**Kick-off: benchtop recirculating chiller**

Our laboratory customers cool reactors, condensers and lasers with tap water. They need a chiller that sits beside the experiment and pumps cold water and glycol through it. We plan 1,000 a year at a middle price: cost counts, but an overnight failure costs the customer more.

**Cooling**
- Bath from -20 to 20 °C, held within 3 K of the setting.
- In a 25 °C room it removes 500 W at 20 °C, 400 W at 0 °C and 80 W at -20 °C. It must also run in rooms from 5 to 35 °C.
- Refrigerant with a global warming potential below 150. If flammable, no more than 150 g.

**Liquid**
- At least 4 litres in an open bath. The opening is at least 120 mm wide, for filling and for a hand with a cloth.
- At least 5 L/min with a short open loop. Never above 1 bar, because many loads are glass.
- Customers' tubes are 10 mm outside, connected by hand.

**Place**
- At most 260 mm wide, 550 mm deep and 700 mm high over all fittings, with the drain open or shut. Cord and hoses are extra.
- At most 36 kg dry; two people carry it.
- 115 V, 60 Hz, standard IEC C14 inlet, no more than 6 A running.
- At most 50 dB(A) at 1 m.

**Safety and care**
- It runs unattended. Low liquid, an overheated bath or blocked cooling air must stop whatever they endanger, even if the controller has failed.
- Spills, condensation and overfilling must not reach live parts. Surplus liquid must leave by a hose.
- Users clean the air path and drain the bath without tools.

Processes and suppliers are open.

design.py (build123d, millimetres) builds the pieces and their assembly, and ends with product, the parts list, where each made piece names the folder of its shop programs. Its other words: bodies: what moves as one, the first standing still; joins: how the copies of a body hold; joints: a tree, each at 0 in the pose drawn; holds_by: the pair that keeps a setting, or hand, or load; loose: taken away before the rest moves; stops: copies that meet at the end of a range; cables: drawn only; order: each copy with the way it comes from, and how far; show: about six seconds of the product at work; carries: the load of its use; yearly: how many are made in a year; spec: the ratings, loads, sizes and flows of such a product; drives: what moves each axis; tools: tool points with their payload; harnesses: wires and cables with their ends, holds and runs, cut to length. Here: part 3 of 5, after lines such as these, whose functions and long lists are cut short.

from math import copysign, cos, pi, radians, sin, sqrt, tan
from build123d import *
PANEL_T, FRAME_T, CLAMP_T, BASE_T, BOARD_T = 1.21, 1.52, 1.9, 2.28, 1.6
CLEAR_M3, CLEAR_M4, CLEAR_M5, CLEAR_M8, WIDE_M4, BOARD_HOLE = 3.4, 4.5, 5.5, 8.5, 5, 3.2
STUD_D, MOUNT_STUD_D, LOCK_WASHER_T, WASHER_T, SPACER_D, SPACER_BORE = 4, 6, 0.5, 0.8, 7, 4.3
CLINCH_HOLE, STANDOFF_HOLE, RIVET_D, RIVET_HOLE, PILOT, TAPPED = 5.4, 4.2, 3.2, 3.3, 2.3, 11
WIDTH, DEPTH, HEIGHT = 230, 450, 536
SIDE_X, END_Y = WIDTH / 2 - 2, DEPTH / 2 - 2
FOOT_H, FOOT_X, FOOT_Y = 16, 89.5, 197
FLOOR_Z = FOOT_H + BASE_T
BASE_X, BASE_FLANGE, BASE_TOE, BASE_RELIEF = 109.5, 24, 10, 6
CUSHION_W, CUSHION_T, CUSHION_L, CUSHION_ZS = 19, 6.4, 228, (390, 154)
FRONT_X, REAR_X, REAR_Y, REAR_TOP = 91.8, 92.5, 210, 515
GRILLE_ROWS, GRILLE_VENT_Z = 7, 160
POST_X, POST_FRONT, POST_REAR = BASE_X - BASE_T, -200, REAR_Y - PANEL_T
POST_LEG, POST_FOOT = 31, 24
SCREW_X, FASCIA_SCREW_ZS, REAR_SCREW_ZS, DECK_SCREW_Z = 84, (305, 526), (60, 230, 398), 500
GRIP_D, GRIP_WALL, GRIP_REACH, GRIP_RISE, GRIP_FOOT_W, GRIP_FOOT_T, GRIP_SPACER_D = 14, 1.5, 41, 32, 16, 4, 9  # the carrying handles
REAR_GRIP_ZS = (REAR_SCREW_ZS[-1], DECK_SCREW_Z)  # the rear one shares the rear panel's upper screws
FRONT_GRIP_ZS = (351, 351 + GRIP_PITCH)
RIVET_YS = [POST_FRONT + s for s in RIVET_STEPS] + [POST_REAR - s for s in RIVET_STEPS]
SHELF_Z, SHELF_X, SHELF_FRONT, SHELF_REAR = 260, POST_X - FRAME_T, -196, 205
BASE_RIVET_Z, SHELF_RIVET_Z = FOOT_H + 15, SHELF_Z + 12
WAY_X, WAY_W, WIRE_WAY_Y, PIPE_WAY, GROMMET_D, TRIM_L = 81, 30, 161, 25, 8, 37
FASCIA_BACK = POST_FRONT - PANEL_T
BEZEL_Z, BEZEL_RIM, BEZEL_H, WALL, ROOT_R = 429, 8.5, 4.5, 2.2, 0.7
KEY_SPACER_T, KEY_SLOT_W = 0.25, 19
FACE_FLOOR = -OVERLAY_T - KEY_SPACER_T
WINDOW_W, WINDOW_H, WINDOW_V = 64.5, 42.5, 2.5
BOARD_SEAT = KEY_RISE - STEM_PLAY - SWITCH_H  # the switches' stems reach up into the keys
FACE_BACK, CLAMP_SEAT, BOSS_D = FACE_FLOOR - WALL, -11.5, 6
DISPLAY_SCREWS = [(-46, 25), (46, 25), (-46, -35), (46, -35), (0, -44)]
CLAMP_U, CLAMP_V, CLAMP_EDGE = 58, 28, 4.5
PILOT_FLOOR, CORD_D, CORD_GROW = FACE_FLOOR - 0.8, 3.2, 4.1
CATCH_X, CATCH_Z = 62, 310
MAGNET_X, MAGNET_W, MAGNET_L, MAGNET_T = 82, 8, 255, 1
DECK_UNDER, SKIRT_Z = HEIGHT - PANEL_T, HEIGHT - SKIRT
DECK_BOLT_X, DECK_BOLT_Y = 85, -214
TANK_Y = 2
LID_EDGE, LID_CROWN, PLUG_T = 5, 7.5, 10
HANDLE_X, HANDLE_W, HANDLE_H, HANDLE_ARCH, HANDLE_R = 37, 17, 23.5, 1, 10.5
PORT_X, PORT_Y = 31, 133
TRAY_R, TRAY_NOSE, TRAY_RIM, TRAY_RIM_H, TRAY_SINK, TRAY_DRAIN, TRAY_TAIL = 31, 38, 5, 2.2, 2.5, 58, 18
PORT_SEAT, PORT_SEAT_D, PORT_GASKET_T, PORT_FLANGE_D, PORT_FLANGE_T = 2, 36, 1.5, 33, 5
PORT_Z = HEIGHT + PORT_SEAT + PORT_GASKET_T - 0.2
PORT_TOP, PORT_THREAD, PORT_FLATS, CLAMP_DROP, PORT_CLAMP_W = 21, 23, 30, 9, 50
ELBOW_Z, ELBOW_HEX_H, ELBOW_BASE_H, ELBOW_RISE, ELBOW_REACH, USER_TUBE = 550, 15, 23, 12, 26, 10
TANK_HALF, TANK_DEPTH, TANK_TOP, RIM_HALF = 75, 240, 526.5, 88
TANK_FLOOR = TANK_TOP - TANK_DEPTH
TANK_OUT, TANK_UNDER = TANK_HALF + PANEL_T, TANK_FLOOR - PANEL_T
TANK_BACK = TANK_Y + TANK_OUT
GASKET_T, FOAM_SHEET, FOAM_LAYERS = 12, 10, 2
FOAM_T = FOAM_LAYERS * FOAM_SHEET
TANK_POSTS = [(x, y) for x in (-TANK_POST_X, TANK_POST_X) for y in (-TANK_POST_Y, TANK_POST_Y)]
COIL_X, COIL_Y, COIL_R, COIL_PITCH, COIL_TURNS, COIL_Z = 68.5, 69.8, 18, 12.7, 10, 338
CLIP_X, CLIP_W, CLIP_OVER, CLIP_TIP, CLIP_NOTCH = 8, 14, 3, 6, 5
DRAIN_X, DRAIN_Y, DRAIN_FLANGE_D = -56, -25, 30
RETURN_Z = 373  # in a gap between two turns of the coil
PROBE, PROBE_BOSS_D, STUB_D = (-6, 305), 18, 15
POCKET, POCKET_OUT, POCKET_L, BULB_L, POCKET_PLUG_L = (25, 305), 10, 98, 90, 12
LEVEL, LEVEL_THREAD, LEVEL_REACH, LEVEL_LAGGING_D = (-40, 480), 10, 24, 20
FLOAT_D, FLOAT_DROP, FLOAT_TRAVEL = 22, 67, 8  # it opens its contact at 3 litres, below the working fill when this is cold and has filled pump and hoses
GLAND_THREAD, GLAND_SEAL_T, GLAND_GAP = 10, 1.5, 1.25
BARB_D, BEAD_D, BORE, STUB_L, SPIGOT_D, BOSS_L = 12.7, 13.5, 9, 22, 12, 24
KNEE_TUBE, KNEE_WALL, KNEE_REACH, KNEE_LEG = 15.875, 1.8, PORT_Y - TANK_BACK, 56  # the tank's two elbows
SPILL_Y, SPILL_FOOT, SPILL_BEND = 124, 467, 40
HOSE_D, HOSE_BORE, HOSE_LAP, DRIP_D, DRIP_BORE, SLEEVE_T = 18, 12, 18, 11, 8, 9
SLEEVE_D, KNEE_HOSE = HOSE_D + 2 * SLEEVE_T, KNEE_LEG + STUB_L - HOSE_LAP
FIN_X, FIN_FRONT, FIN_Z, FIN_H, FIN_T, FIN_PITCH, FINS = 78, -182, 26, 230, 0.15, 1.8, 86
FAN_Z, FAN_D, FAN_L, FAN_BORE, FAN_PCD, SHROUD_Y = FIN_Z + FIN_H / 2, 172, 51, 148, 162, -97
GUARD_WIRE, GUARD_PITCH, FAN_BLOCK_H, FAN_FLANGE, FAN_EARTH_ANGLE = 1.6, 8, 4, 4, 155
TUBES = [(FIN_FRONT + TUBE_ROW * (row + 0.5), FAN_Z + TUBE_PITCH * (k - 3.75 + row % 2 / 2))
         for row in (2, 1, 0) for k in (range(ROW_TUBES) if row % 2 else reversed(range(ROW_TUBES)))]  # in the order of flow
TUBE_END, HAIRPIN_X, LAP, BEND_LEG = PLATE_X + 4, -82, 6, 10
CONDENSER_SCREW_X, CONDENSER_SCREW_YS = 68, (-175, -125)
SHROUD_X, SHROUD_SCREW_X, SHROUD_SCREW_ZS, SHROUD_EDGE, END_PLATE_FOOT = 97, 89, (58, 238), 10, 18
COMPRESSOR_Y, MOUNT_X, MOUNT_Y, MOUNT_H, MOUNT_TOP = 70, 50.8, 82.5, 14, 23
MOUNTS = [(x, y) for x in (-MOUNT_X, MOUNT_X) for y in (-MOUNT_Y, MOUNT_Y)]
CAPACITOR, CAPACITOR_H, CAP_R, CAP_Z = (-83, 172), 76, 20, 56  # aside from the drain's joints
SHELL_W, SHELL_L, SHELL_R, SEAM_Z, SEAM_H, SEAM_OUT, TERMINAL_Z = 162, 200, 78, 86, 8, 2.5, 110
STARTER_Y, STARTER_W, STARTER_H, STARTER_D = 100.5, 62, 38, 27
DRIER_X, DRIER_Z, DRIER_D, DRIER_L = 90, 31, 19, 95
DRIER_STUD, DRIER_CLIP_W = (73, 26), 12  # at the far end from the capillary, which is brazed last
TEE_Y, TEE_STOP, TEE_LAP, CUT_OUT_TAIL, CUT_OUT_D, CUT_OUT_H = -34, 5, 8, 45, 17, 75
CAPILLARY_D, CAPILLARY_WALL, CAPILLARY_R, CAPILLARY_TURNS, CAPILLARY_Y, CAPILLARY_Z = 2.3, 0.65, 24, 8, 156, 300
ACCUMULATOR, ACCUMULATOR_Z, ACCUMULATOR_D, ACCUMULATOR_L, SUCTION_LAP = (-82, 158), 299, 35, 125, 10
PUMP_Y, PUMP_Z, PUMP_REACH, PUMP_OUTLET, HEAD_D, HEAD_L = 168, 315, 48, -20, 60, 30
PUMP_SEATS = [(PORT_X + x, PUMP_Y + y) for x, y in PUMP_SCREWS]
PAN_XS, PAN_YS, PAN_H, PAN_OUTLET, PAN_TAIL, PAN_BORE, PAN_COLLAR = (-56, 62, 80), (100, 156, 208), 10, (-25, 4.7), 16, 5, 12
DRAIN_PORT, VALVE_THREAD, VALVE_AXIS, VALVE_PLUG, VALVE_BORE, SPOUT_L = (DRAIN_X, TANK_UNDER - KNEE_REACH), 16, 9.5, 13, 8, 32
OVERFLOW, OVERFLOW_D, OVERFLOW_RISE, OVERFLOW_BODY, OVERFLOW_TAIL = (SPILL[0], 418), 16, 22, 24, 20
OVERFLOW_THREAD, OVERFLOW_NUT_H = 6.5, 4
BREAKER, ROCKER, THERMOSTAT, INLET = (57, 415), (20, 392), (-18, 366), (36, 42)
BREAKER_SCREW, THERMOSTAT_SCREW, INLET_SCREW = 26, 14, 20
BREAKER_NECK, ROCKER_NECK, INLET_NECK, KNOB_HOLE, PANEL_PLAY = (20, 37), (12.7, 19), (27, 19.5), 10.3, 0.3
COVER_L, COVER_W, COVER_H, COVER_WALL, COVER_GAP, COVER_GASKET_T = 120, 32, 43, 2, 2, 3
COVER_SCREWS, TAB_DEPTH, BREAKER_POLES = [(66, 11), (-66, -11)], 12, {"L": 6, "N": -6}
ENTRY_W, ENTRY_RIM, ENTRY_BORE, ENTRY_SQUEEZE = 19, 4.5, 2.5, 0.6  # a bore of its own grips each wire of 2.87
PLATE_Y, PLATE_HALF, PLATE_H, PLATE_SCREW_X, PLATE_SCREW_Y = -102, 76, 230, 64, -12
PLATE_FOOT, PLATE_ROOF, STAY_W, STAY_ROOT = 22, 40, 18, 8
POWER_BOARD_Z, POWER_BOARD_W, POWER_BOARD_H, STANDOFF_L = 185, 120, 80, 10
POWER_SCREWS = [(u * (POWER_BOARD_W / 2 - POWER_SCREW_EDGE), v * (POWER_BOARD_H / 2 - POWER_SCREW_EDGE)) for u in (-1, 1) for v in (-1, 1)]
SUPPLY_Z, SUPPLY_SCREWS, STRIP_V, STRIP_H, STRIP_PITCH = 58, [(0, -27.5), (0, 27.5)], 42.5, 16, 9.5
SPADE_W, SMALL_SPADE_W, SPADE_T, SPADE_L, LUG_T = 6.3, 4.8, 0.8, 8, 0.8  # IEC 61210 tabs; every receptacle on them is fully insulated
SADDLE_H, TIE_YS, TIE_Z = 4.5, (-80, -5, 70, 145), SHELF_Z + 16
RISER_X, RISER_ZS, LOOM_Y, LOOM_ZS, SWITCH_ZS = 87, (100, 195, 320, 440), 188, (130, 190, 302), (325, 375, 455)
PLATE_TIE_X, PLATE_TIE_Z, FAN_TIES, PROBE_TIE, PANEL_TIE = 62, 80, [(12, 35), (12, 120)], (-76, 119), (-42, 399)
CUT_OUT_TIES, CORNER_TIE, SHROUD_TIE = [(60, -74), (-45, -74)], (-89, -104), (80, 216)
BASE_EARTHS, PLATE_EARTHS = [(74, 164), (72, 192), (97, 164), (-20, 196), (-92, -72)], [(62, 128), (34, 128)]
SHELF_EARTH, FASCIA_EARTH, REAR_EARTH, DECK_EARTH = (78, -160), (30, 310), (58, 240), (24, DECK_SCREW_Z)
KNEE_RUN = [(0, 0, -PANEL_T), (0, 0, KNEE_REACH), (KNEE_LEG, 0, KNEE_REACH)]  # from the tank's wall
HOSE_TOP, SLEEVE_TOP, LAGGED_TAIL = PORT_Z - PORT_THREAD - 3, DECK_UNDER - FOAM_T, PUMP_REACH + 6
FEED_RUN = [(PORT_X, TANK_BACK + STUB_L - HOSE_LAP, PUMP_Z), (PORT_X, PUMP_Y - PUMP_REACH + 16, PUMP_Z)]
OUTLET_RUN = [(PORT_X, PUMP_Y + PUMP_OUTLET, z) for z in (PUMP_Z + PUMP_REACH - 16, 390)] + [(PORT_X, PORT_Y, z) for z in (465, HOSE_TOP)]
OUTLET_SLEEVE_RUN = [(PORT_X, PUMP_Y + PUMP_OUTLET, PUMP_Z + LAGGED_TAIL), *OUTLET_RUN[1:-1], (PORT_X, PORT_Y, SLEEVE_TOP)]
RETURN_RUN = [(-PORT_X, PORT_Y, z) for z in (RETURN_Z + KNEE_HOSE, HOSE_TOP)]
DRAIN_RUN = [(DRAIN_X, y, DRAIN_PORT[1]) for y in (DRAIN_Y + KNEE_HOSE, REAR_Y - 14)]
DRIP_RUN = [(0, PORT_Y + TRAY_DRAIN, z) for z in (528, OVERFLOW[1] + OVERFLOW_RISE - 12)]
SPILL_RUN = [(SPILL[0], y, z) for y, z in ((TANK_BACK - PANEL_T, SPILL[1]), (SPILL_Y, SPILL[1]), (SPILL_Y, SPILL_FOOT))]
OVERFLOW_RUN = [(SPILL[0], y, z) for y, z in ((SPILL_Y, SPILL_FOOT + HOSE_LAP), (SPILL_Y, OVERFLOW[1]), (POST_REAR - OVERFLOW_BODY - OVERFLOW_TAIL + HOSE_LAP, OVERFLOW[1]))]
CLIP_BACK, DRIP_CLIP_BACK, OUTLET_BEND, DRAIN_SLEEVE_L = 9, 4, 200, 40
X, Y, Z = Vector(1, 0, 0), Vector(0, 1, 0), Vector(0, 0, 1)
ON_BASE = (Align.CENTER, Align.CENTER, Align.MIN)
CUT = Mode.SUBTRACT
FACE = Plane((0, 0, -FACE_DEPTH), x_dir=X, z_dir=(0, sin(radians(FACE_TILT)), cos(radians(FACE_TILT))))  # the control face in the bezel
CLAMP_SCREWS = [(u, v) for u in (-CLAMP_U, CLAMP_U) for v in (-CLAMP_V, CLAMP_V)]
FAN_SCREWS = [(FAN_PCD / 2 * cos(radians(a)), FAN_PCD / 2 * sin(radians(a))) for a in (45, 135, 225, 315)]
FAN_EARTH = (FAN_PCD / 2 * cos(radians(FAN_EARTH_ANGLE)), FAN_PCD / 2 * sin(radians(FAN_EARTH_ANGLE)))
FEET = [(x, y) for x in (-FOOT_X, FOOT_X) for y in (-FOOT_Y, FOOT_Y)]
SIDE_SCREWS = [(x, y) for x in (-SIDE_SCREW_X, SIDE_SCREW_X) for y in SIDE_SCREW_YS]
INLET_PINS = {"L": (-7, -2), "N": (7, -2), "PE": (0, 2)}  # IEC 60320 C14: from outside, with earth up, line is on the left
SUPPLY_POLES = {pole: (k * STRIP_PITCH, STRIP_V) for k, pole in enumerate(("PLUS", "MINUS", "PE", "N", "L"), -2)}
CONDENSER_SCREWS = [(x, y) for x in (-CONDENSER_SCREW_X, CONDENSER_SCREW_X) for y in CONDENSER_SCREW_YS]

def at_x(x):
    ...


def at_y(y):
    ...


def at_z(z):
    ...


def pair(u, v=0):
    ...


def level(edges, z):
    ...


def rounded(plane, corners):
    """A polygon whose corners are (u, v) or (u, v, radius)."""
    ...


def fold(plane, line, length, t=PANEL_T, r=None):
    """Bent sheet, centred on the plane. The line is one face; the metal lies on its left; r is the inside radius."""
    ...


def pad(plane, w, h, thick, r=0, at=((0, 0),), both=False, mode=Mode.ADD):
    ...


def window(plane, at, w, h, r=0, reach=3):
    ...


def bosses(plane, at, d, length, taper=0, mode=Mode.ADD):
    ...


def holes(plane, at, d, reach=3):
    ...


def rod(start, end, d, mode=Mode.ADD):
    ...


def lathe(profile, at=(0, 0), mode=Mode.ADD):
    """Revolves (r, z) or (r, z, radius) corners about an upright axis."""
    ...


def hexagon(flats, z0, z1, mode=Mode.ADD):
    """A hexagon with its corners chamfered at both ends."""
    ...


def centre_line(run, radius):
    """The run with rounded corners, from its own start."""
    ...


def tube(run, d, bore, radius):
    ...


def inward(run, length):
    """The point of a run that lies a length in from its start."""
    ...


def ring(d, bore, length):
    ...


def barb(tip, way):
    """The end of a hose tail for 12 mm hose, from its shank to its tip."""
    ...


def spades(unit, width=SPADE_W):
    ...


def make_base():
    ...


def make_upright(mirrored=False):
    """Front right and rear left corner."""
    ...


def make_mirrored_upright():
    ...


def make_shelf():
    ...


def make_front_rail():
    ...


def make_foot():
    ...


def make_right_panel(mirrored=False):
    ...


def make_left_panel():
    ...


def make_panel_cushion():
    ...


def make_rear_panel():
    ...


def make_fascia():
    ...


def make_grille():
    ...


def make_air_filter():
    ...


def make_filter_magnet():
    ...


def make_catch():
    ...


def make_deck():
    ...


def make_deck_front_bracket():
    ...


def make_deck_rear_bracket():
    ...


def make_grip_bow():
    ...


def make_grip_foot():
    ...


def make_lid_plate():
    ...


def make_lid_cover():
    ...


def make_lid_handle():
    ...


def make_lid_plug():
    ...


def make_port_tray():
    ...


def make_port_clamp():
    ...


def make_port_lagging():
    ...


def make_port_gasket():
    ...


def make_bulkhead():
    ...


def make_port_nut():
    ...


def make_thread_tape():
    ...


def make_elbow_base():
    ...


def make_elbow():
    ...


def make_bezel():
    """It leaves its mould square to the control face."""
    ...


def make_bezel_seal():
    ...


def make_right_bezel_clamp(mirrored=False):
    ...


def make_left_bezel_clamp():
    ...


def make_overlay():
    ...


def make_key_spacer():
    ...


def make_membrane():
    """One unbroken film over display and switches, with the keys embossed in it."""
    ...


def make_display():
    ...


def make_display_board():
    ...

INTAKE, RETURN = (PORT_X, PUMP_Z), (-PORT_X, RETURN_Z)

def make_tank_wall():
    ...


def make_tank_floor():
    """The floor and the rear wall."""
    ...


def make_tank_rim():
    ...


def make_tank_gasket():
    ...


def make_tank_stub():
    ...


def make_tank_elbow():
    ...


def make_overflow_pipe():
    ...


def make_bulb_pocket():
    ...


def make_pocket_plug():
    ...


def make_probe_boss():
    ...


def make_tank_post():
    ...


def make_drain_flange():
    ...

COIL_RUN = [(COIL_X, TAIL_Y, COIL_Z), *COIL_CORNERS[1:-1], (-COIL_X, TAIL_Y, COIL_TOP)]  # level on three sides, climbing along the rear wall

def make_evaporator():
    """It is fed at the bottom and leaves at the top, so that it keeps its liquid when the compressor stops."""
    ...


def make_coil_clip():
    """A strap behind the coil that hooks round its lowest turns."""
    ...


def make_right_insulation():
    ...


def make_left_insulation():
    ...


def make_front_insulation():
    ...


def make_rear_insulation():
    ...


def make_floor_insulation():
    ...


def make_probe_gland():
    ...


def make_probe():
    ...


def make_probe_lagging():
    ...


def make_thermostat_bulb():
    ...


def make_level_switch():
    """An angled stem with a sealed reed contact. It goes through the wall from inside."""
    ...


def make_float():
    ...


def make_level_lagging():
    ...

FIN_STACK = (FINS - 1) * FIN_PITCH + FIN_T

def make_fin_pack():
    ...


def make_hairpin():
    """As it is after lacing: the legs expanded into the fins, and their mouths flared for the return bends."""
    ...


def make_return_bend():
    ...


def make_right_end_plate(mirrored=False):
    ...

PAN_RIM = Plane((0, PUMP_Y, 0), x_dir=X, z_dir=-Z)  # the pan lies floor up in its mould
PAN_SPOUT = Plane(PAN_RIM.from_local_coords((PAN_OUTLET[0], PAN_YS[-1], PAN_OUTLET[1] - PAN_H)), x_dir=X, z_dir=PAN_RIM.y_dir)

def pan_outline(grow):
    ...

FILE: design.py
def make_drip_pan():
    """Catches what sweats or seeps under the pump and the tank's fittings, and leads it out through the rear panel."""
    with BuildPart() as part:
        floor = PAN_RIM.offset(WALL - PAN_H)
        extrude(pan_outline(0), -PAN_H, taper=1)
        extrude(pan_outline(-WALL), WALL - PAN_H, taper=1, mode=CUT)
        bosses(floor, PUMP_SEATS, PAN_COLLAR + 3.5, PAN_H - WALL, taper=1)
        fillet(level(part.edges(), PAN_H - WALL), ROOT_R)
        bosses(PAN_RIM.offset(-PAN_H), PUMP_SEATS, PAN_COLLAR, PAN_H, taper=1, mode=CUT)
        bosses(PAN_SPOUT.offset(-1), [(0, 0)], DRIP_BORE + 0.4, PAN_TAIL + 1, taper=0.6)  # tail for 8 mm hose
        bosses(PAN_SPOUT.offset(PAN_TAIL), [(0, 0)], PAN_BORE, -PAN_TAIL - WALL - 1, taper=0.6, mode=CUT)
    return part.part


def make_feed_hose():
    return tube(FEED_RUN, HOSE_D, HOSE_BORE, 0)


def make_outlet_hose():
    return tube(OUTLET_RUN, HOSE_D, HOSE_BORE, OUTLET_BEND)


def make_return_hose():
    return tube(RETURN_RUN, HOSE_D, HOSE_BORE, 0)


def make_drain_hose():
    return tube(DRAIN_RUN, HOSE_D, HOSE_BORE, 0)


def make_overflow_hose():
    return tube(OVERFLOW_RUN, HOSE_D, HOSE_BORE, SPILL_BEND)


def make_drip_hose():
    return tube(DRIP_RUN, DRIP_D, DRIP_BORE, 0)


def make_feed_sleeve():
    """It goes over the tank's clip, into the insulation."""
    return ring(SLEEVE_D, HOSE_D, PUMP_Y - LAGGED_TAIL - TANK_BACK)


def make_elbow_sleeve():
    return tube([(0, 0, FOAM_T), KNEE_RUN[1], (KNEE_HOSE, 0, KNEE_REACH)], KNEE_TUBE + 2 * SLEEVE_T, KNEE_TUBE, 2 * KNEE_TUBE)


def make_drain_sleeve():
    """It covers the end that the tank keeps cold."""
    return ring(SLEEVE_D, HOSE_D, DRAIN_SLEEVE_L)


def slit_sleeve(run, radius, side):
    """It is slit along one side, to go over an upright hose and its pinched clips."""
    with BuildPart() as part:
        with BuildSketch(Plane((0, 0, 0), x_dir=side, z_dir=Z)) as section:
            Circle(SLEEVE_D / 2)
            Circle(HOSE_D / 2, mode=CUT)
            Rectangle(SLEEVE_D, 0.5, align=(Align.MIN, Align.CENTER), mode=CUT)
        sweep(section.sketch, centre_line(run, radius))
    return part.part


def make_outlet_sleeve():
    return slit_sleeve(OUTLET_SLEEVE_RUN, OUTLET_BEND, -X)


def make_return_sleeve():
    return slit_sleeve([RETURN_RUN[0], (-PORT_X, PORT_Y, SLEEVE_TOP)], 0, -Y)


def make_hose_clip(d=HOSE_D, band=7):
    with BuildPart() as part:
        Cylinder(d / 2 + 0.5, band)
        with Locations((d / 2 + 1, 0)):
            Box(4, 5, band)
        Cylinder(d / 2 - 0.2, band, mode=CUT)
    return part.part


def make_drip_clip():
    return make_hose_clip(DRIP_D, 5)


def make_drain_valve():
    with BuildPart() as part:  # M16 x 1.5 through the panel; the spout points down and takes 12 mm hose
        r, axis = VALVE_THREAD / 2, Z * VALVE_AXIS
        spout = axis - Y * SPOUT_L
        hexagon(22, 0, 3)
        lathe([(0, VALVE_AXIS), (6, VALVE_AXIS), (6, 0), (r, 0), (r, -11), (r - 1, -12), (BARB_D / 2, -12), *barb(-32, -1), (0, -32)])
        rod(axis - Y * 10, axis + Y * 10, VALVE_PLUG + 4)
        rod(axis, spout, BARB_D)
        rod(spout + Y * 2, spout + Y * 4, BEAD_D)
        rod(axis - Y * 7, axis + Y * 12, VALVE_PLUG, CUT)
        rod(axis, spout, VALVE_BORE, CUT)
        rod(axis, Z * -32, VALVE_BORE, CUT)
    return part.part


def make_drain_lever():
    with BuildPart() as part:  # with the valve's plug, whose port lies across the inlet while it is shut
        lathe([(0, -7), (VALVE_PLUG / 2 - 0.03, -7), (VALVE_PLUG / 2 - 0.03, 10), (3, 10), (3, 13), (0, 13)])
        pad(at_z(13), 31, 9, 4, 4, [(11, 0)])
        rod(Z * -7, Z * (VALVE_BORE / 2 + 0.5), VALVE_BORE + 0.2, CUT)
        rod((0, 0, 0), X * -VALVE_PLUG, VALVE_BORE, CUT)
    return part.part


def make_overflow_nipple():
    with BuildPart() as part:  # the tank's overflow runs straight through it; its branch stands under the port tray's drain
        r, knee, inner = OVERFLOW_D / 2, Z * (PORT_Y + TRAY_DRAIN - POST_REAR), -OVERFLOW_BODY - OVERFLOW_TAIL
        tip = knee + Y * OVERFLOW_RISE
        hexagon(22, -3, 0)
        lathe([(0, OVERFLOW_TAIL), *barb(OVERFLOW_TAIL, 1)[::-1], (BARB_D / 2, OVERFLOW_THREAD), (r, OVERFLOW_THREAD), (r, -OVERFLOW_BODY, 1),
               (BARB_D / 2, -OVERFLOW_BODY), *barb(inner, -1), (0, inner)])
        rod(knee, tip, 8.4)
        rod(tip - Y * 4, tip - Y * 2, 9)
        rod(Z * inner, Z * OVERFLOW_TAIL, BORE, CUT)
        rod(knee, tip, 5.5, CUT)
    return part.part


# ---------------------------------------------------------------- electrics

def make_electrical_plate():
    with BuildPart() as part:  # its top flange keeps drips off the board
        fold(at_x(0), [(-PLATE_FOOT, 0), (FRAME_T, 0), (FRAME_T, PLATE_H), (-PLATE_ROOF, PLATE_H)], 2 * PLATE_HALF, FRAME_T)
        reach, high = POST_FRONT + 2 * FRAME_T - PLATE_Y, DECK_SCREW_Z - SHELF_Z
        for x in (-SCREW_X, SCREW_X):  # stays to the front uprights take the push of the plugs
            fold(at_x(x), [(-STAY_ROOT, PLATE_H), (reach, PLATE_H), (reach, high + 7)], STAY_W, FRAME_T)
        holes(at_y(reach), pair(SCREW_X, high), WIDE_M4)
        holes(at_z(0), pair(PLATE_SCREW_X, PLATE_SCREW_Y), WIDE_M4)
        holes(at_y(0), [(x, POWER_BOARD_Z + v) for x, v in POWER_SCREWS], STANDOFF_HOLE)
        holes(at_y(0), [(x, SUPPLY_Z + v) for x, v in SUPPLY_SCREWS], CLEAR_M3)
        holes(at_y(0), PLATE_EARTHS, STUD_D)
    return part.part


def make_power_board():
    with BuildPart() as part:
        pad(at_z(0), POWER_BOARD_W, POWER_BOARD_H, BOARD_T, 2)
        holes(at_z(0), POWER_SCREWS, BOARD_HOLE)
    return part.part


def make_supply():
    with BuildPart() as part:
        Box(82, 99, 30, align=ON_BASE)
        pad(at_z(STRIP_H), 82, 14, 14, at=[(0, STRIP_V)], mode=CUT)
        pad(at_z(STRIP_H), 1.2, 13, 7, at=[((k + 0.5) * STRIP_PITCH, STRIP_V) for k in range(-3, 3)])  # barriers
        bosses(at_z(STRIP_H), SUPPLY_POLES.values(), 3.5, LUG_T)  # terminal screws
        bosses(at_z(STRIP_H + LUG_T), SUPPLY_POLES.values(), 6.5, 2.4)
        window(at_z(30), [(6 * i, 24 * j - 7) for i in range(-5, 6) for j in (-1, 0, 1)], 3, 19, reach=1)  # vents
        bosses(at_z(0), SUPPLY_SCREWS, 3, 6, mode=CUT)
    return part.part


def make_breaker():
    with BuildPart() as part:
        pad(at_z(0), 24, 64, -42, 1)
        pad(at_z(0), *BREAKER_NECK, 3)
        pad(at_z(-7), 10.2, 24, 10, mode=CUT)
        rod((-8, 0, 0), (8, 0, 0), 3.1, CUT)
        bosses(at_z(0), [(0, -BREAKER_SCREW), (0, BREAKER_SCREW)], 3, -7, mode=CUT)
        spades("Breaker")
    return part.part


def make_breaker_handle():
    with BuildPart() as part:
        rod((-5, 0, 0), (5, 0, 0), 13)
        rod((-7.9, 0, 0), (7.9, 0, 0), 3)
        pad(at_z(0), 10, 4.5, 14, 1)
    return part.part


def cover_form(inset):
    with BuildPart(mode=Mode.PRIVATE) as form:
        with BuildSketch():
            RectangleRounded(COVER_L - 2 * inset, COVER_W - 2 * inset, 4 - inset)
        extrude(amount=COVER_H - inset, taper=1)
        fillet(form.edges().group_by(Axis.Z)[-1], 3 - inset)
    return form.part


def entry(plane, grow, thick, mode=Mode.ADD):
    """The notch where a pair of wires enters the breaker's cover."""
    u, top = ENTRY_W / 2 + grow, TAB_DEPTH - COVER_GAP + ENTRY_RIM + grow
    extrude(rounded(plane, [(-u - 0.5, 0), (u + 0.5, 0), (u, top, 3), (-u, top, 3)]), thick / 2, both=True, mode=mode)

def make_breaker_cover():
    """Shuts the breaker, whose contacts arc, off from the bay that holds the propane joints."""
    with BuildPart() as part:
        add(cover_form(0))
        for u, v in COVER_SCREWS:  # the bosses stop on the panel, with the gasket squeezed by a third
            pad(at_z(0), 14, BOSS_D + 3, COVER_WALL, 2, [(u - copysign(2.5, u), v)])
            lathe([(0, -COVER_GAP), (BOSS_D / 2, -COVER_GAP), (BOSS_D / 2 + 0.1, 0), (BOSS_D / 2, 8), (0, 8)], (u, v))
            lathe([(0, -COVER_GAP), (PILOT / 2 + 0.05, -COVER_GAP), (PILOT / 2 - 0.05, 6), (0, 6)], (u, v), CUT)
        add(cover_form(COVER_WALL), mode=CUT)
        entry(at_x(0), 0, COVER_L + 2, CUT)
    return part.part


def make_cover_gasket():
    with BuildPart() as part:  # closed-cell EPDM sponge
        pad(at_z(0), COVER_L + 4, COVER_W + 4, COVER_GASKET_T, 6)
        window(at_z(0), [(0, 0)], COVER_L - 7, COVER_W - 7, 1)
    return part.part


def make_cover_grommet():
    """It seals round each wire. The slits that let the wires in are pressed shut by the cover's notch."""
    with BuildPart() as part:
        groove = COVER_WALL + 0.4
        entry(at_x(0), ENTRY_SQUEEZE, groove)
        for s in (1, -1):
            entry(at_x(s * (groove + 1) / 2), ENTRY_SQUEEZE + 1, 1)
        holes(at_x(0), [(u, TAB_DEPTH - COVER_GAP) for u in BREAKER_POLES.values()], ENTRY_BORE)
    return part.part


def make_pump_switch():
    with BuildPart() as part:
        pad(at_z(0), 15, 21, 2, 1)
        pad(at_z(0), *ROCKER_NECK, -11)
        extrude(rounded(at_x(0), [(-10.1, -PANEL_T), (-9.5, -6), (9.5, -6), (10.1, -PANEL_T)]), 2.5, both=True)  # catches
        pad(at_z(-4), 10.2, 16.6, 6, mode=CUT)
        rod((-6, 0, 0.5), (6, 0, 0.5), 2.1, CUT)
        spades("Pump switch", SMALL_SPADE_W)
    return part.part


def make_pump_rocker():
    with BuildPart() as part:
        extrude(rounded(at_x(0), [(-7, -1.5), (7, -1.5), (7.3, 4.4), (0, 3.2), (-7.3, 4.4)]), 5, both=True)
        rod((-5.9, 0, 0), (5.9, 0, 0), 2)
    return part.part


def make_thermostat():
    with BuildPart() as part:
        pad(at_z(0), 38, 34, -24, 2)
        bosses(at_z(0), pair(THERMOSTAT_SCREW), 3, -7, mode=CUT)
        rod((0, 0, 0), (0, 0, -10), 6.1, CUT)
        spades("Thermostat")
    return part.part


def make_thermostat_knob():
    with BuildPart() as part:
        lathe([(0, -9.9), (3, -9.9), (3, 2), (10, 2), (10, 5), (0, 5)])
        pad(at_z(5), 5, 19, 8, 2)
    return part.part


def make_mains_inlet():
    with BuildPart() as part:  # IEC 60320 C14
        extrude(rounded(at_z(0), [(-28, 0, 5), (-15, -11.3, 2), (15, -11.3, 2), (28, 0, 5), (15, 11.3, 2), (-15, 11.3, 2)]), 3)
        pad(at_z(0), *INLET_NECK, -16, 2)
        extrude(rounded(at_z(3), [(-12.2, -8.2), (12.2, -8.2), (12.2, 3.5), (7.5, 8.2), (-7.5, 8.2), (-12.2, 3.5)]), -17, mode=CUT)
        pad(at_z(-14), 2, 4, 14, at=INLET_PINS.values())
        spades("Mains inlet")
        holes(at_z(0), pair(INLET_SCREW), CLEAR_M3)
    return part.part


def make_grommet():
    with BuildPart() as part:  # steadies the capillary, or a pair of leads, in the shelf
        bore, r, t = CAPILLARY_D / 2, GROMMET_D / 2, FRAME_T
        lathe([(bore, 2), (r + 1.5, 2, 1), (r + 1.5, 0), (r, 0), (r, -t), (r + 1.5, -t), (r + 1.5, -t - 2, 1), (bore, -t - 2)])
    return part.part


def make_coil_tie():
    with BuildPart() as part:  # round the turns of the capillary
        span = (DRIER_X - COIL_X) * (1 - 1 / CAPILLARY_TURNS)
        with BuildSketch():
            SlotCenterToCenter(span, CAPILLARY_D + 2.1)
            with Locations((0, CAPILLARY_D / 2 + 2)):
                Rectangle(4.5, 3.5)
            SlotCenterToCenter(span, CAPILLARY_D + 0.1, mode=CUT)
        extrude(amount=1.25, both=True)
    return part.part


def make_edge_trim():
    with BuildPart() as part:
        pad(at_y(0), 6, FRAME_T + 2.4, TRIM_L, 1, [(1.8, 0)])
        pad(at_y(0), 6, FRAME_T, TRIM_L, at=[(3, 0)], mode=CUT)
    return part.part


def make_tie_mount():
    with BuildPart() as part:
        pad(at_z(0), 19, 19, 1.8, 2)
        pad(at_z(0), 9, 9, SADDLE_H, 1)
        for w, h in ((10, 4), (4, 10)):
            pad(at_z(1.8), w, h, 1.5, mode=CUT)
    return part.part


# ---------------------------------------------------------------- fasteners
# Machine screws and plain nuts without a toothed washer get thread-locking compound

def shank(d, length):
    return [(0, -length), (0.39 * d, -length), (d / 2, 0.12 * d - length), (d / 2, 0)]


def make_pan_screw(d, length):
    head, high = {3: (5.6, 2.4), 4: (8, 3.1), 5: (9.5, 3.7)}[d]
    with BuildPart() as part:
        lathe([*shank(d, length), (head / 2, 0), (head / 2, high, 0.55 * high), (0, high)])
        for w, h in ((d, 0.2 * d), (0.2 * d, d)):
            pad(at_z(high), w, h, -high / 2, mode=CUT)
    return part.part


def make_tapping_screw(length):
    with BuildPart() as part:  # 2.9, with a T10 socket
        lathe([(0, -length), (0.3, -length), (1.45, 2.3 - length), (1.45, 0), (2.75, 0), (2.75, 2.4, 1.3), (0, 2.4)])
        with BuildSketch(at_z(2.4)):
            Circle(1.1)
            with PolarLocations(1.05, 6):
                Circle(0.35)
        extrude(amount=-1.2, mode=CUT)
    return part.part


def make_cap_screw(d, length):
    head, key = {3: (5.5, 2.5), 4: (7, 3)}[d]
    with BuildPart() as part:
        lathe([*shank(d, length), (head / 2, 0), (head / 2, 0.9 * d), (0.45 * head, d), (0, d)])
        hexagon(key, 0.45 * d, d, CUT)
    return part.part


def make_bolt(length):
    with BuildPart() as part:  # M4
        hexagon(7, 0, 2.8)
        lathe([*shank(4, length), (0, 0)])
    return part.part


def make_nut(d, flats, high, collar=0):
    with BuildPart() as part:
        hexagon(flats, 0, high)
        if collar:
            lathe([(0, high), (0.47 * flats, high), (0.4 * flats, high + collar), (0, high + collar)])
        holes(at_z(0), [(0, 0)], d, high + collar)
    return part.part


def make_lock_washer():
    with BuildPart() as part:  # DIN 6797 A for M4, pressed flat
        add(ring(8, 4.3, LOCK_WASHER_T))
        with PolarLocations(4, 8):
            Box(1.8, 1.2, 2, mode=CUT)
    return part.part


def make_clinch_nut():
    with BuildPart() as part:
        lathe([(2, -0.9), (CLINCH_HOLE / 2, -0.9), (CLINCH_HOLE / 2, 0), (3.95, 0), (3.95, 2), (2, 2)])
    return part.part


def make_stud(d, length):
    with BuildPart() as part:
        lathe([(0, 0), (d / 2, 0), (d / 2, length - 0.11 * d), (0.39 * d, length), (0, length)])
    return part.part


def make_rivet(grip):
    with BuildPart() as part:
        r = RIVET_D / 2
        lathe([(0, 1.9), (2.8, 1.9, 1.8), (2.8, 0), (r, 0), (r, -grip), (2.8, -grip), (2.8, -grip - 1.9, 1.8), (0, -grip - 1.9)])
    return part.part


# ---------------------------------------------------------------- places

def facing(point, way, x_dir=None):
    return Plane(point, x_dir=x_dir, z_dir=way).location


def raised(places, height):
    return [place * Pos(0, 0, height) for place in places]


def on_front(x, y, z):
    return facing((x, y, z), -Y, X)


def on_rear(x, z, out=0):
    return facing((x, REAR_Y + out, z), Y, -X)


def across(a, b, x, way):
    """The place of a U that joins two condenser tubes."""
    a, b = Vector(x, *a), Vector(x, *b)
    return facing((a + b) / 2, way, b - a)


def clipped(run, ear, back=CLIP_BACK):
    """A hose clip near each end of a run, with its ear toward the pincers."""
    return [facing(inward(r, back), Vector(r[1]) - Vector(r[0]), ear) for r in (run, run[::-1])]


AT_BEZEL = on_front(0, -END_Y, BEZEL_Z)
AT_FACE = AT_BEZEL * FACE.location
FACE_OUT = Plane(AT_FACE).z_dir
AT_FILTER = facing((0, PANEL_T - END_Y, GRILLE_VENT_Z), Y, X)
AT_LID = Pos(0, TANK_Y, HEIGHT)
AT_TANK = Pos(0, TANK_Y, TANK_UNDER)
AT_COMPRESSOR = Pos(0, COMPRESSOR_Y, FLOOR_Z)
AT_FAN = facing((0, SHROUD_Y + PANEL_T, FAN_Z), Y, X)
AT_FAN_LUG = AT_FAN * Pos(*FAN_EARTH, FAN_L + LOCK_WASHER_T)
AT_PUMP = Pos(PORT_X, PUMP_Y, PUMP_Z)
AT_PLATE = on_front(0, PLATE_Y, SHELF_Z)
AT_PORTS = [Pos(x, PORT_Y) for x in (PORT_X, -PORT_X)]  # outlet, return
AT_MOUNTS = [AT_COMPRESSOR * Pos(*p) for p in MOUNTS]
AT_PUMP_SEATS = [Pos(*p, SHELF_Z) for p in PUMP_SEATS]
AT_INTAKE, AT_PROBE, AT_LEVEL = (facing((x, TANK_BACK, z), Y, -X) for x, z in (INTAKE, PROBE, LEVEL))
AT_KNEES = [facing((-PORT_X, TANK_BACK, RETURN_Z), Y, Z), facing((DRAIN_X, DRAIN_Y, TANK_UNDER), -Z, Y)]  # return, drain
AT_POCKET = facing((-TANK_OUT - POCKET_OUT, *POCKET), X, Y)
AT_TEE = Pos(DRIER_X, TEE_Y, DRIER_Z)
AT_ACCUMULATOR = Pos(*ACCUMULATOR, ACCUMULATOR_Z)
AT_COVER = facing((BREAKER[0], POST_REAR - COVER_GAP, BREAKER[1]), -Y, Z)
AT_ENTRIES = [AT_COVER * Pos(s * (COVER_L - COVER_WALL) / 2, 0) for s in (1, -1)]  # upper, lower
FLOAT_SEAT = (LEVEL[0], TANK_BACK - LEVEL_REACH, LEVEL[1] - FLOAT_DROP)
VALVE_MIDDLE = (DRAIN_PORT[0], REAR_Y + VALVE_AXIS, DRAIN_PORT[1])
AT_SUPPLY = AT_PLATE * Pos(0, SUPPLY_Z)
AT_UNIT = {
    "Mains inlet": on_rear(*INLET), "Breaker": on_rear(*BREAKER, -PANEL_T), "Thermostat": on_rear(*THERMOSTAT, -PANEL_T), "Pump switch": on_rear(*ROCKER),
    "Compressor": AT_COMPRESSOR, "Starter": AT_COMPRESSOR * facing((0, STARTER_Y, TERMINAL_Z), Y, X), "Capacitor": Pos(*CAPACITOR, FLOOR_Z),
    "Fan frame": AT_FAN, "Pump": AT_PUMP, "Probe": AT_PROBE, "Level switch": AT_LEVEL, "Pressure switch": AT_TEE * Pos(0, 0, TEE_STOP),
}
AT_COIL_TIES = [facing(((COIL_X + DRIER_X) / 2 + s * (DRIER_X - COIL_X) / (4 * CAPILLARY_TURNS), CAPILLARY_Y - CAPILLARY_R, CAPILLARY_Z + s * CAPILLARY_R), Y * -s, X)
                for s in (1, -1)]
AT_DRIER_CLIP = Pos(*DRIER_STUD, FLOOR_Z)
AT_PLATE_FEET = [Pos(x, y, SHELF_Z) for x, y in pair(PLATE_SCREW_X, PLATE_Y + PLATE_SCREW_Y)]
AT_GRIPS = [on_front(0, -END_Y, sum(FRONT_GRIP_ZS) / 2) * Rot(0, 0, 180), on_rear(0, sum(REAR_GRIP_ZS) / 2)]  # the front bow is low, under the bezel
GRILLE_PIVOT = (0, 2 * PANEL_T - END_Y, FLOOR_Z + 2 * PANEL_T)
ELBOW_AXIS = ELBOW_Z + ELBOW_BASE_H + ELBOW_RISE
BREAKER_THROW, ROCKER_THROW = 50, 20

CLINCH_NUTS = {  # by the sheet that holds them
    "Base-1": [Pos(*p, FLOOR_Z) for p in FEET + SIDE_SCREWS],
    **{post: [facing((x, POST_FRONT + FRAME_T, z), Y) for z in (*FASCIA_SCREW_ZS, *FRONT_GRIP_ZS)] + [on_front(x, POST_FRONT, DECK_SCREW_Z)]
       for post, x in (("Upright-1", SCREW_X), ("Mirrored upright-1", -SCREW_X))},
    **{post: [facing((x, POST_REAR - FRAME_T, z), -Y) for z in REAR_SCREW_ZS] for post, x in (("Upright-2", -SCREW_X), ("Mirrored upright-2", SCREW_X))},
    **{plate: [Pos(s * CONDENSER_SCREW_X, y, FLOOR_Z + PANEL_T) for y in CONDENSER_SCREW_YS]
       + [facing((s * SHROUD_SCREW_X, SHROUD_Y - PANEL_T, z), -Y) for z in SHROUD_SCREW_ZS] for plate, s in (("Right end plate-1", 1), ("Left end plate-1", -1))},
    "Shroud-1": [facing((x, SHROUD_Y, FAN_Z + z), -Y) for x, z in FAN_SCREWS],
    "Shelf-1": [facing((*p, SHELF_Z - FRAME_T), -Z) for p in PUMP_SEATS],
    "Fascia-1": [facing((x, POST_FRONT, z), Y) for x, z in pair(CATCH_X, CATCH_Z)],
    "Deck front bracket-1": [Pos(x, y, SKIRT_Z + PANEL_T) for x, y in pair(DECK_BOLT_X, DECK_BOLT_Y)],
    "Deck rear bracket-1": [facing((x, POST_REAR - FRAME_T - PANEL_T, z), -Y) for x, z in pair(SCREW_X, DECK_SCREW_Z)],
}
EARTHS = {  # by the sheet that holds the studs: its thickness, and the seats of the toothed washers
    "Base-1": (BASE_T, [Pos(*p, FLOOR_Z) for p in BASE_EARTHS]),
    "Electrical plate-1": (FRAME_T, [AT_PLATE * Pos(*p) for p in PLATE_EARTHS]),
    "Shelf-1": (FRAME_T, [Pos(*SHELF_EARTH, SHELF_Z)]),
    "Fascia-1": (PANEL_T, [facing((FASCIA_EARTH[0], POST_FRONT, FASCIA_EARTH[1]), Y)]),
    "Rear panel-1": (PANEL_T, [on_front(REAR_EARTH[0], POST_REAR, REAR_EARTH[1])]),
    "Deck rear bracket-1": (PANEL_T, [on_front(DECK_EARTH[0], POST_REAR - FRAME_T - PANEL_T, DECK_EARTH[1])]),
}
LUG_SEATS = {sheet: raised(seats, LOCK_WASHER_T) for sheet, (_, seats) in EARTHS.items()}
TIE_MOUNTS = {  # by the wires that they hold
    "riser": [on_front(RISER_X, POST_REAR - FRAME_T, z) for z in RISER_ZS],
    "loom": [facing((SHELF_X, LOOM_Y, z), -X, Y) for z in LOOM_ZS],
    "switch": [facing((-SHELF_X, LOOM_Y, z), X, Y) for z in SWITCH_ZS],
    "fan": [facing((*p, SHELF_Z - FRAME_T), -Z, X) for p in FAN_TIES],
    "cutout": [facing((*p, SHELF_Z - FRAME_T), -Z, X) for p in CUT_OUT_TIES],
    "corner": [facing((*CORNER_TIE, SHELF_Z - FRAME_T), -Z, X)],
    "drop": [facing((SHROUD_TIE[0], SHROUD_Y + PANEL_T, SHROUD_TIE[1]), Y, X)],
    "sensor": [Pos(*PROBE_TIE, SHELF_Z)],
    "panel": [on_front(PANEL_TIE[0], POST_REAR, PANEL_TIE[1])],
    "mains": [AT_PLATE * Pos(PLATE_TIE_X, PLATE_TIE_Z)],
    "signal": [AT_PLATE * Pos(-PLATE_TIE_X, PLATE_TIE_Z)],
}
CUSHION_X = (POST_X + SIDE_X - PANEL_T - CUSHION_T) / 2  # the foam gives equally at both faces
CUSHIONS = {post: [facing((s * CUSHION_X, y, z), X * s, Y) for z in zs] for post, s, y, zs in (  # by the upright that they stick to
    ("Upright-1", 1, POST_FRONT + POST_LEG / 2, CUSHION_ZS), ("Mirrored upright-1", -1, POST_FRONT + POST_LEG / 2, CUSHION_ZS),
    ("Upright-2", -1, POST_REAR - POST_LEG / 2, CUSHION_ZS[:1]), ("Mirrored upright-2", 1, POST_REAR - POST_LEG / 2, CUSHION_ZS[:1]))}
BONDS = {  # toothed washers on bare metal under the base, by what they earth
    "side": [facing((*p, FOOT_H - PANEL_T), -Z) for p in SIDE_SCREWS],  # a flat spanner reaches their bolts between base and bench
    "condenser": [facing((*p, FOOT_H), -Z) for p in CONDENSER_SCREWS],
}
SHEET_SCREWS = {  # M4 x 8, by what they fasten
    "shroud": [facing((x, SHROUD_Y + PANEL_T, z), Y) for z in SHROUD_SCREW_ZS for x in (-SHROUD_SCREW_X, SHROUD_SCREW_X)],
    "condenser": raised(BONDS["condenser"], LOCK_WASHER_T),
    "fascia": [on_front(x, FASCIA_BACK - t, z) for z, t in zip(FASCIA_SCREW_ZS, (0, FRAME_T)) for x in (-SCREW_X, SCREW_X)],
    "rear": [on_rear(x, z) for z in REAR_SCREW_ZS[:-1] for x in (-SCREW_X, SCREW_X)],
    "fan earth": raised([AT_FAN_LUG], LUG_T),
}
LOCK_WASHERS = {  # by the screws that they lock
    "fan": [AT_FAN * Pos(*p, FAN_L + GUARD_WIRE) for p in FAN_SCREWS],
    "stay": [facing((x, POST_FRONT + 2 * FRAME_T, z), Y) for x, z in pair(SCREW_X, DECK_SCREW_Z)],
    "fan earth": raised([AT_FAN_LUG], -LOCK_WASHER_T),
}
SMALL_SCREWS = {  # M3 x 6
    "supply": [AT_SUPPLY * facing((*p, -FRAME_T), -Z) for p in SUPPLY_SCREWS],
    "switchgear": [on_rear(*BREAKER) * Pos(0, v) for v in (-BREAKER_SCREW, BREAKER_SCREW)] + [on_rear(*THERMOSTAT) * Pos(*p) for p in pair(THERMOSTAT_SCREW)],
}


def at(places, piece):
    return [place * piece for place in (sum(places.values(), []) if isinstance(places, dict) else places)]


def layers(*places):
    return [place * Pos(0, 0, k * FOAM_SHEET) for place in places for k in range(FOAM_LAYERS)]


if __name__ == "__main__":
    assembly = Compound(children=[
        Pos(0, 0, FOOT_H) * make_base(),  # Base-1
        *at([Pos(POST_X, POST_FRONT, POST_FOOT), Pos(-POST_X, POST_REAR, POST_FOOT) * Rot(0, 0, 180)], make_upright()),  # Upright
        *at([Pos(-POST_X, POST_FRONT, POST_FOOT), Pos(POST_X, POST_REAR, POST_FOOT) * Rot(0, 0, 180)], make_mirrored_upright()),  # Mirrored upright
        Pos(0, 0, SHELF_Z) * make_shelf(),  # Shelf-1
        Pos(0, FASCIA_BACK, SKIRT_Z) * make_front_rail(),  # Front rail-1
        *at([facing((s * BASE_X, y, BASE_RIVET_Z), X * s) for s in (1, -1) for y in RIVET_YS], make_rivet(BASE_T + FRAME_T)),  # Base rivet
        *at([facing((s * POST_X, y, SHELF_RIVET_Z), X * s) for s in (1, -1) for y in RIVET_YS], make_rivet(2 * FRAME_T)),  # Shelf rivet
        *at([Pos(*p, FOOT_H) for p in FEET], make_foot()),  # Foot
        *at([facing((*p, FOOT_H - 6), -Z) for p in FEET], make_pan_screw(4, 12)),  # Foot screw
        *at(CLINCH_NUTS, make_clinch_nut()),  # Clinch nut
        *at(SHEET_SCREWS, make_pan_screw(4, 8)),  # Sheet screw
        *at(SMALL_SCREWS, make_pan_screw(3, 6)),  # Small screw
        *at(LOCK_WASHERS, make_lock_washer()),  # Lock washer

        Pos(SIDE_X, 0, FOOT_H) * make_right_panel(),  # Right panel-1
        Pos(-SIDE_X, 0, FOOT_H) * make_left_panel(),  # Left panel-1
        *at(CUSHIONS, make_panel_cushion()),  # Panel cushion
        *at(BONDS, make_lock_washer()),  # Bonding washer
        *at(raised(BONDS["side"], LOCK_WASHER_T), make_bolt(8)),  # Side bolt
        Pos(0, REAR_Y, 0) * make_rear_panel(),  # Rear panel-1
        Pos(0, -END_Y, BEZEL_Z) * make_fascia(),  # Fascia-1
        Pos(0, -END_Y, FLOOR_Z) * make_grille(),  # Grille-1
        AT_FILTER * Pos(0, 0, MAGNET_T) * make_air_filter(),  # Air filter-1
        *at([AT_FILTER * Pos(*p) for p in pair(MAGNET_X)], make_filter_magnet()),  # Filter magnet
        *at([on_front(x, FASCIA_BACK, z) for x, z in pair(CATCH_X, CATCH_Z)], make_catch()),  # Magnet catch
        Pos(0, 0, HEIGHT) * make_deck(),  # Deck-1
        Pos(0, PANEL_T - DEPTH / 2, SKIRT_Z) * make_deck_front_bracket(),  # Deck front bracket-1
        Pos(0, POST_REAR - FRAME_T - PANEL_T, DECK_UNDER) * make_deck_rear_bracket(),  # Deck rear bracket-1
        *at([facing((x, y, SKIRT_Z - FRAME_T), -Z) for x, y in pair(DECK_BOLT_X, DECK_BOLT_Y)], make_bolt(6)),  # Deck bolt
        *at([place * Pos(-SCREW_X, GRIP_RISE, GRIP_FOOT_T) for place in AT_GRIPS], make_grip_bow()),  # Grip bow
        *at([place * Pos(*p) for place in AT_GRIPS for p in pair(SCREW_X)], make_grip_foot()),  # Grip foot
        *at([on_front(x, POST_FRONT, z) for z in FRONT_GRIP_ZS for x in (-SCREW_X, SCREW_X)], ring(GRIP_SPACER_D, SPACER_BORE, END_Y + POST_FRONT)),  # Grip spacer
        *at([on_front(x, -END_Y - GRIP_FOOT_T, z) for z in FRONT_GRIP_ZS for x in (-SCREW_X, SCREW_X)], make_pan_screw(4, 35)),  # Front grip screw
        *at([on_rear(x, z, GRIP_FOOT_T) for z in REAR_GRIP_ZS for x in (-SCREW_X, SCREW_X)], make_pan_screw(4, 12)),  # Rear grip screw

        AT_LID * make_lid_plate(),  # Lid plate-1
        AT_LID * Pos(0, 0, FRAME_T) * make_lid_cover(),  # Lid cover-1
        AT_LID * Pos(0, 0, FRAME_T + LID_CROWN) * make_lid_handle(),  # Lid handle-1
        AT_LID * Pos(0, 0, -PLUG_T) * make_lid_plug(),  # Lid plug-1
        *at([AT_LID * facing(p, -Z) for p in pair(HANDLE_X)], make_tapping_screw(16)),  # Handle screw

        Pos(0, PORT_Y, HEIGHT) * make_port_tray(),  # Port tray-1
        Pos(0, PORT_Y, HEIGHT - CLAMP_DROP) * make_port_clamp(),  # Port clamp-1
        Pos(0, PORT_Y, HEIGHT) * make_port_lagging(),  # Port lagging-1
        *at(raised(AT_PORTS, HEIGHT + PORT_SEAT), make_port_gasket()),  # Port gasket
        *at(raised(AT_PORTS, PORT_Z), make_bulkhead()),  # Bulkhead
        *at(raised(AT_PORTS, HEIGHT - CLAMP_DROP - CLAMP_T - 6), make_port_nut()),  # Port nut
        *at(raised(AT_PORTS, PORT_Z + PORT_FLANGE_T), make_thread_tape()),  # Thread tape
        *at([p * Rot(0, 0, a) for p, a in zip(raised(AT_PORTS, ELBOW_Z), (15, 35))], make_elbow_base()),  # Elbow base
        *at(raised(AT_PORTS, ELBOW_Z + ELBOW_BASE_H), make_elbow()),  # Elbow

        AT_BEZEL * make_bezel(),  # Bezel-1
        AT_BEZEL * Pos(0, 0, BEZEL_H - WALL - CORD_D / 2) * make_bezel_seal(),  # Bezel seal-1
        AT_FACE * Pos(CLAMP_U, 0, CLAMP_SEAT) * make_right_bezel_clamp(),  # Right bezel clamp-1
        AT_FACE * Pos(-CLAMP_U, 0, CLAMP_SEAT) * make_left_bezel_clamp(),  # Left bezel clamp-1
        *at([AT_FACE * facing((*p, CLAMP_SEAT - PANEL_T), -Z) for p in CLAMP_SCREWS], make_tapping_screw(9.5)),  # Bezel screw
        AT_FACE * Pos(0, 0, FACE_FLOOR) * make_overlay(),  # Overlay-1
        AT_FACE * Pos(0, 0, -KEY_SPACER_T) * make_key_spacer(),  # Key spacer-1
        AT_FACE * make_membrane(),  # Membrane-1
        AT_FACE * Pos(0, WINDOW_V, BOARD_SEAT) * make_display(),  # Display-1
        AT_FACE * Pos(0, 0, BOARD_SEAT - BOARD_T) * make_display_board(),  # Display board-1
        *at([AT_FACE * facing((*p, BOARD_SEAT - BOARD_T), -Z) for p in DISPLAY_SCREWS], make_tapping_screw(8)),  # Display screw

        AT_TANK * make_tank_wall(),  # Tank wall-1
        AT_TANK * make_tank_floor(),  # Tank floor-1
        AT_TANK * Pos(0, 0, TANK_DEPTH) * make_tank_rim(),  # Tank rim-1
        Pos(0, TANK_Y, DECK_UNDER - GASKET_T) * make_tank_gasket(),  # Tank gasket-1
        *at([AT_INTAKE, *(knee * facing(KNEE_RUN[-1], X) for knee in AT_KNEES)], make_tank_stub()),  # Tank stub
        *at(raised(AT_KNEES, -PANEL_T), make_tank_elbow()),  # Tank elbow
        Pos(SPILL_RUN[0]) * make_overflow_pipe(),  # Overflow pipe-1
        *at([Pos(x, TANK_Y + y, SHELF_Z) for x, y in TANK_POSTS], make_tank_post()),  # Tank post
        *at([facing((x, TANK_Y + y, SHELF_Z - FRAME_T), -Z) for x, y in TANK_POSTS], make_pan_screw(5, 10)),  # Tank screw
        Pos(DRAIN_X, DRAIN_Y, TANK_FLOOR) * make_drain_flange(),  # Drain flange-1
        Pos(COIL_RUN[0]) * make_evaporator(),  # Evaporator-1
        Pos(CLIP_X, TANK_Y - COIL_Y, COIL_Z) * make_coil_clip(),  # Coil clip-1
        *at(layers(facing((TANK_OUT, TANK_Y, SHELF_Z), X, Y)), make_right_insulation()),  # Right insulation
        *at(layers(facing((-TANK_OUT - FOAM_T, TANK_Y, SHELF_Z), X, Y)), make_left_insulation()),  # Left insulation
        *at(layers(on_front(0, TANK_Y - TANK_OUT, SHELF_Z)), make_front_insulation()),  # Front insulation
        *at(layers(on_front(0, TANK_BACK + FOAM_T, SHELF_Z)), make_rear_insulation()),  # Rear insulation
        *at(layers(AT_TANK * Pos(0, 0, -FOAM_T)), make_floor_insulation()),  # Floor insulation
        AT_PROBE * make_probe_boss(),  # Probe boss-1
        AT_PROBE * Pos(0, 0, BOSS_L) * ring(16.5, 12, GLAND_SEAL_T),  # Gland seal-1
        AT_PROBE * Pos(0, 0, BOSS_L + GLAND_GAP) * make_probe_gland(),  # Probe gland-1
        AT_PROBE * make_probe(),  # Probe-1
        AT_PROBE * make_probe_lagging(),  # Probe lagging-1
        AT_POCKET * make_bulb_pocket(),  # Bulb pocket-1
        AT_POCKET * Pos(0, 0, POCKET_PLUG_L) * make_thermostat_bulb(),  # Thermostat bulb-1
        AT_POCKET * make_pocket_plug(),  # Pocket plug-1
        AT_LEVEL * make_level_switch(),  # Level switch-1
        Pos(FLOAT_SEAT) * make_float(),  # Float-1
        AT_LEVEL * Pos(0, 0, -PANEL_T - GLAND_SEAL_T) * ring(16, LEVEL_THREAD, GLAND_SEAL_T),  # Level seal-1
        AT_LEVEL * make_nut(LEVEL_THREAD, 16, 5),  # Level nut-1
        AT_LEVEL * make_level_lagging(),  # Level lagging-1

        facing((-FIN_STACK / 2, FIN_FRONT, FIN_Z), X, Y) * make_fin_pack(),  # Fin pack-1
        *at([across(a, b, TUBE_END, -X) for a, b in zip(TUBES[::2], TUBES[1::2])], make_hairpin()),  # Hairpin
        *at([across(a, b, TUBE_END - LAP, X) for a, b in zip(TUBES[1::2], TUBES[2::2])], make_return_bend()),  # Return bend
        Pos(FIN_X, SHROUD_Y, FLOOR_Z) * make_right_end_plate(),  # Right end plate-1
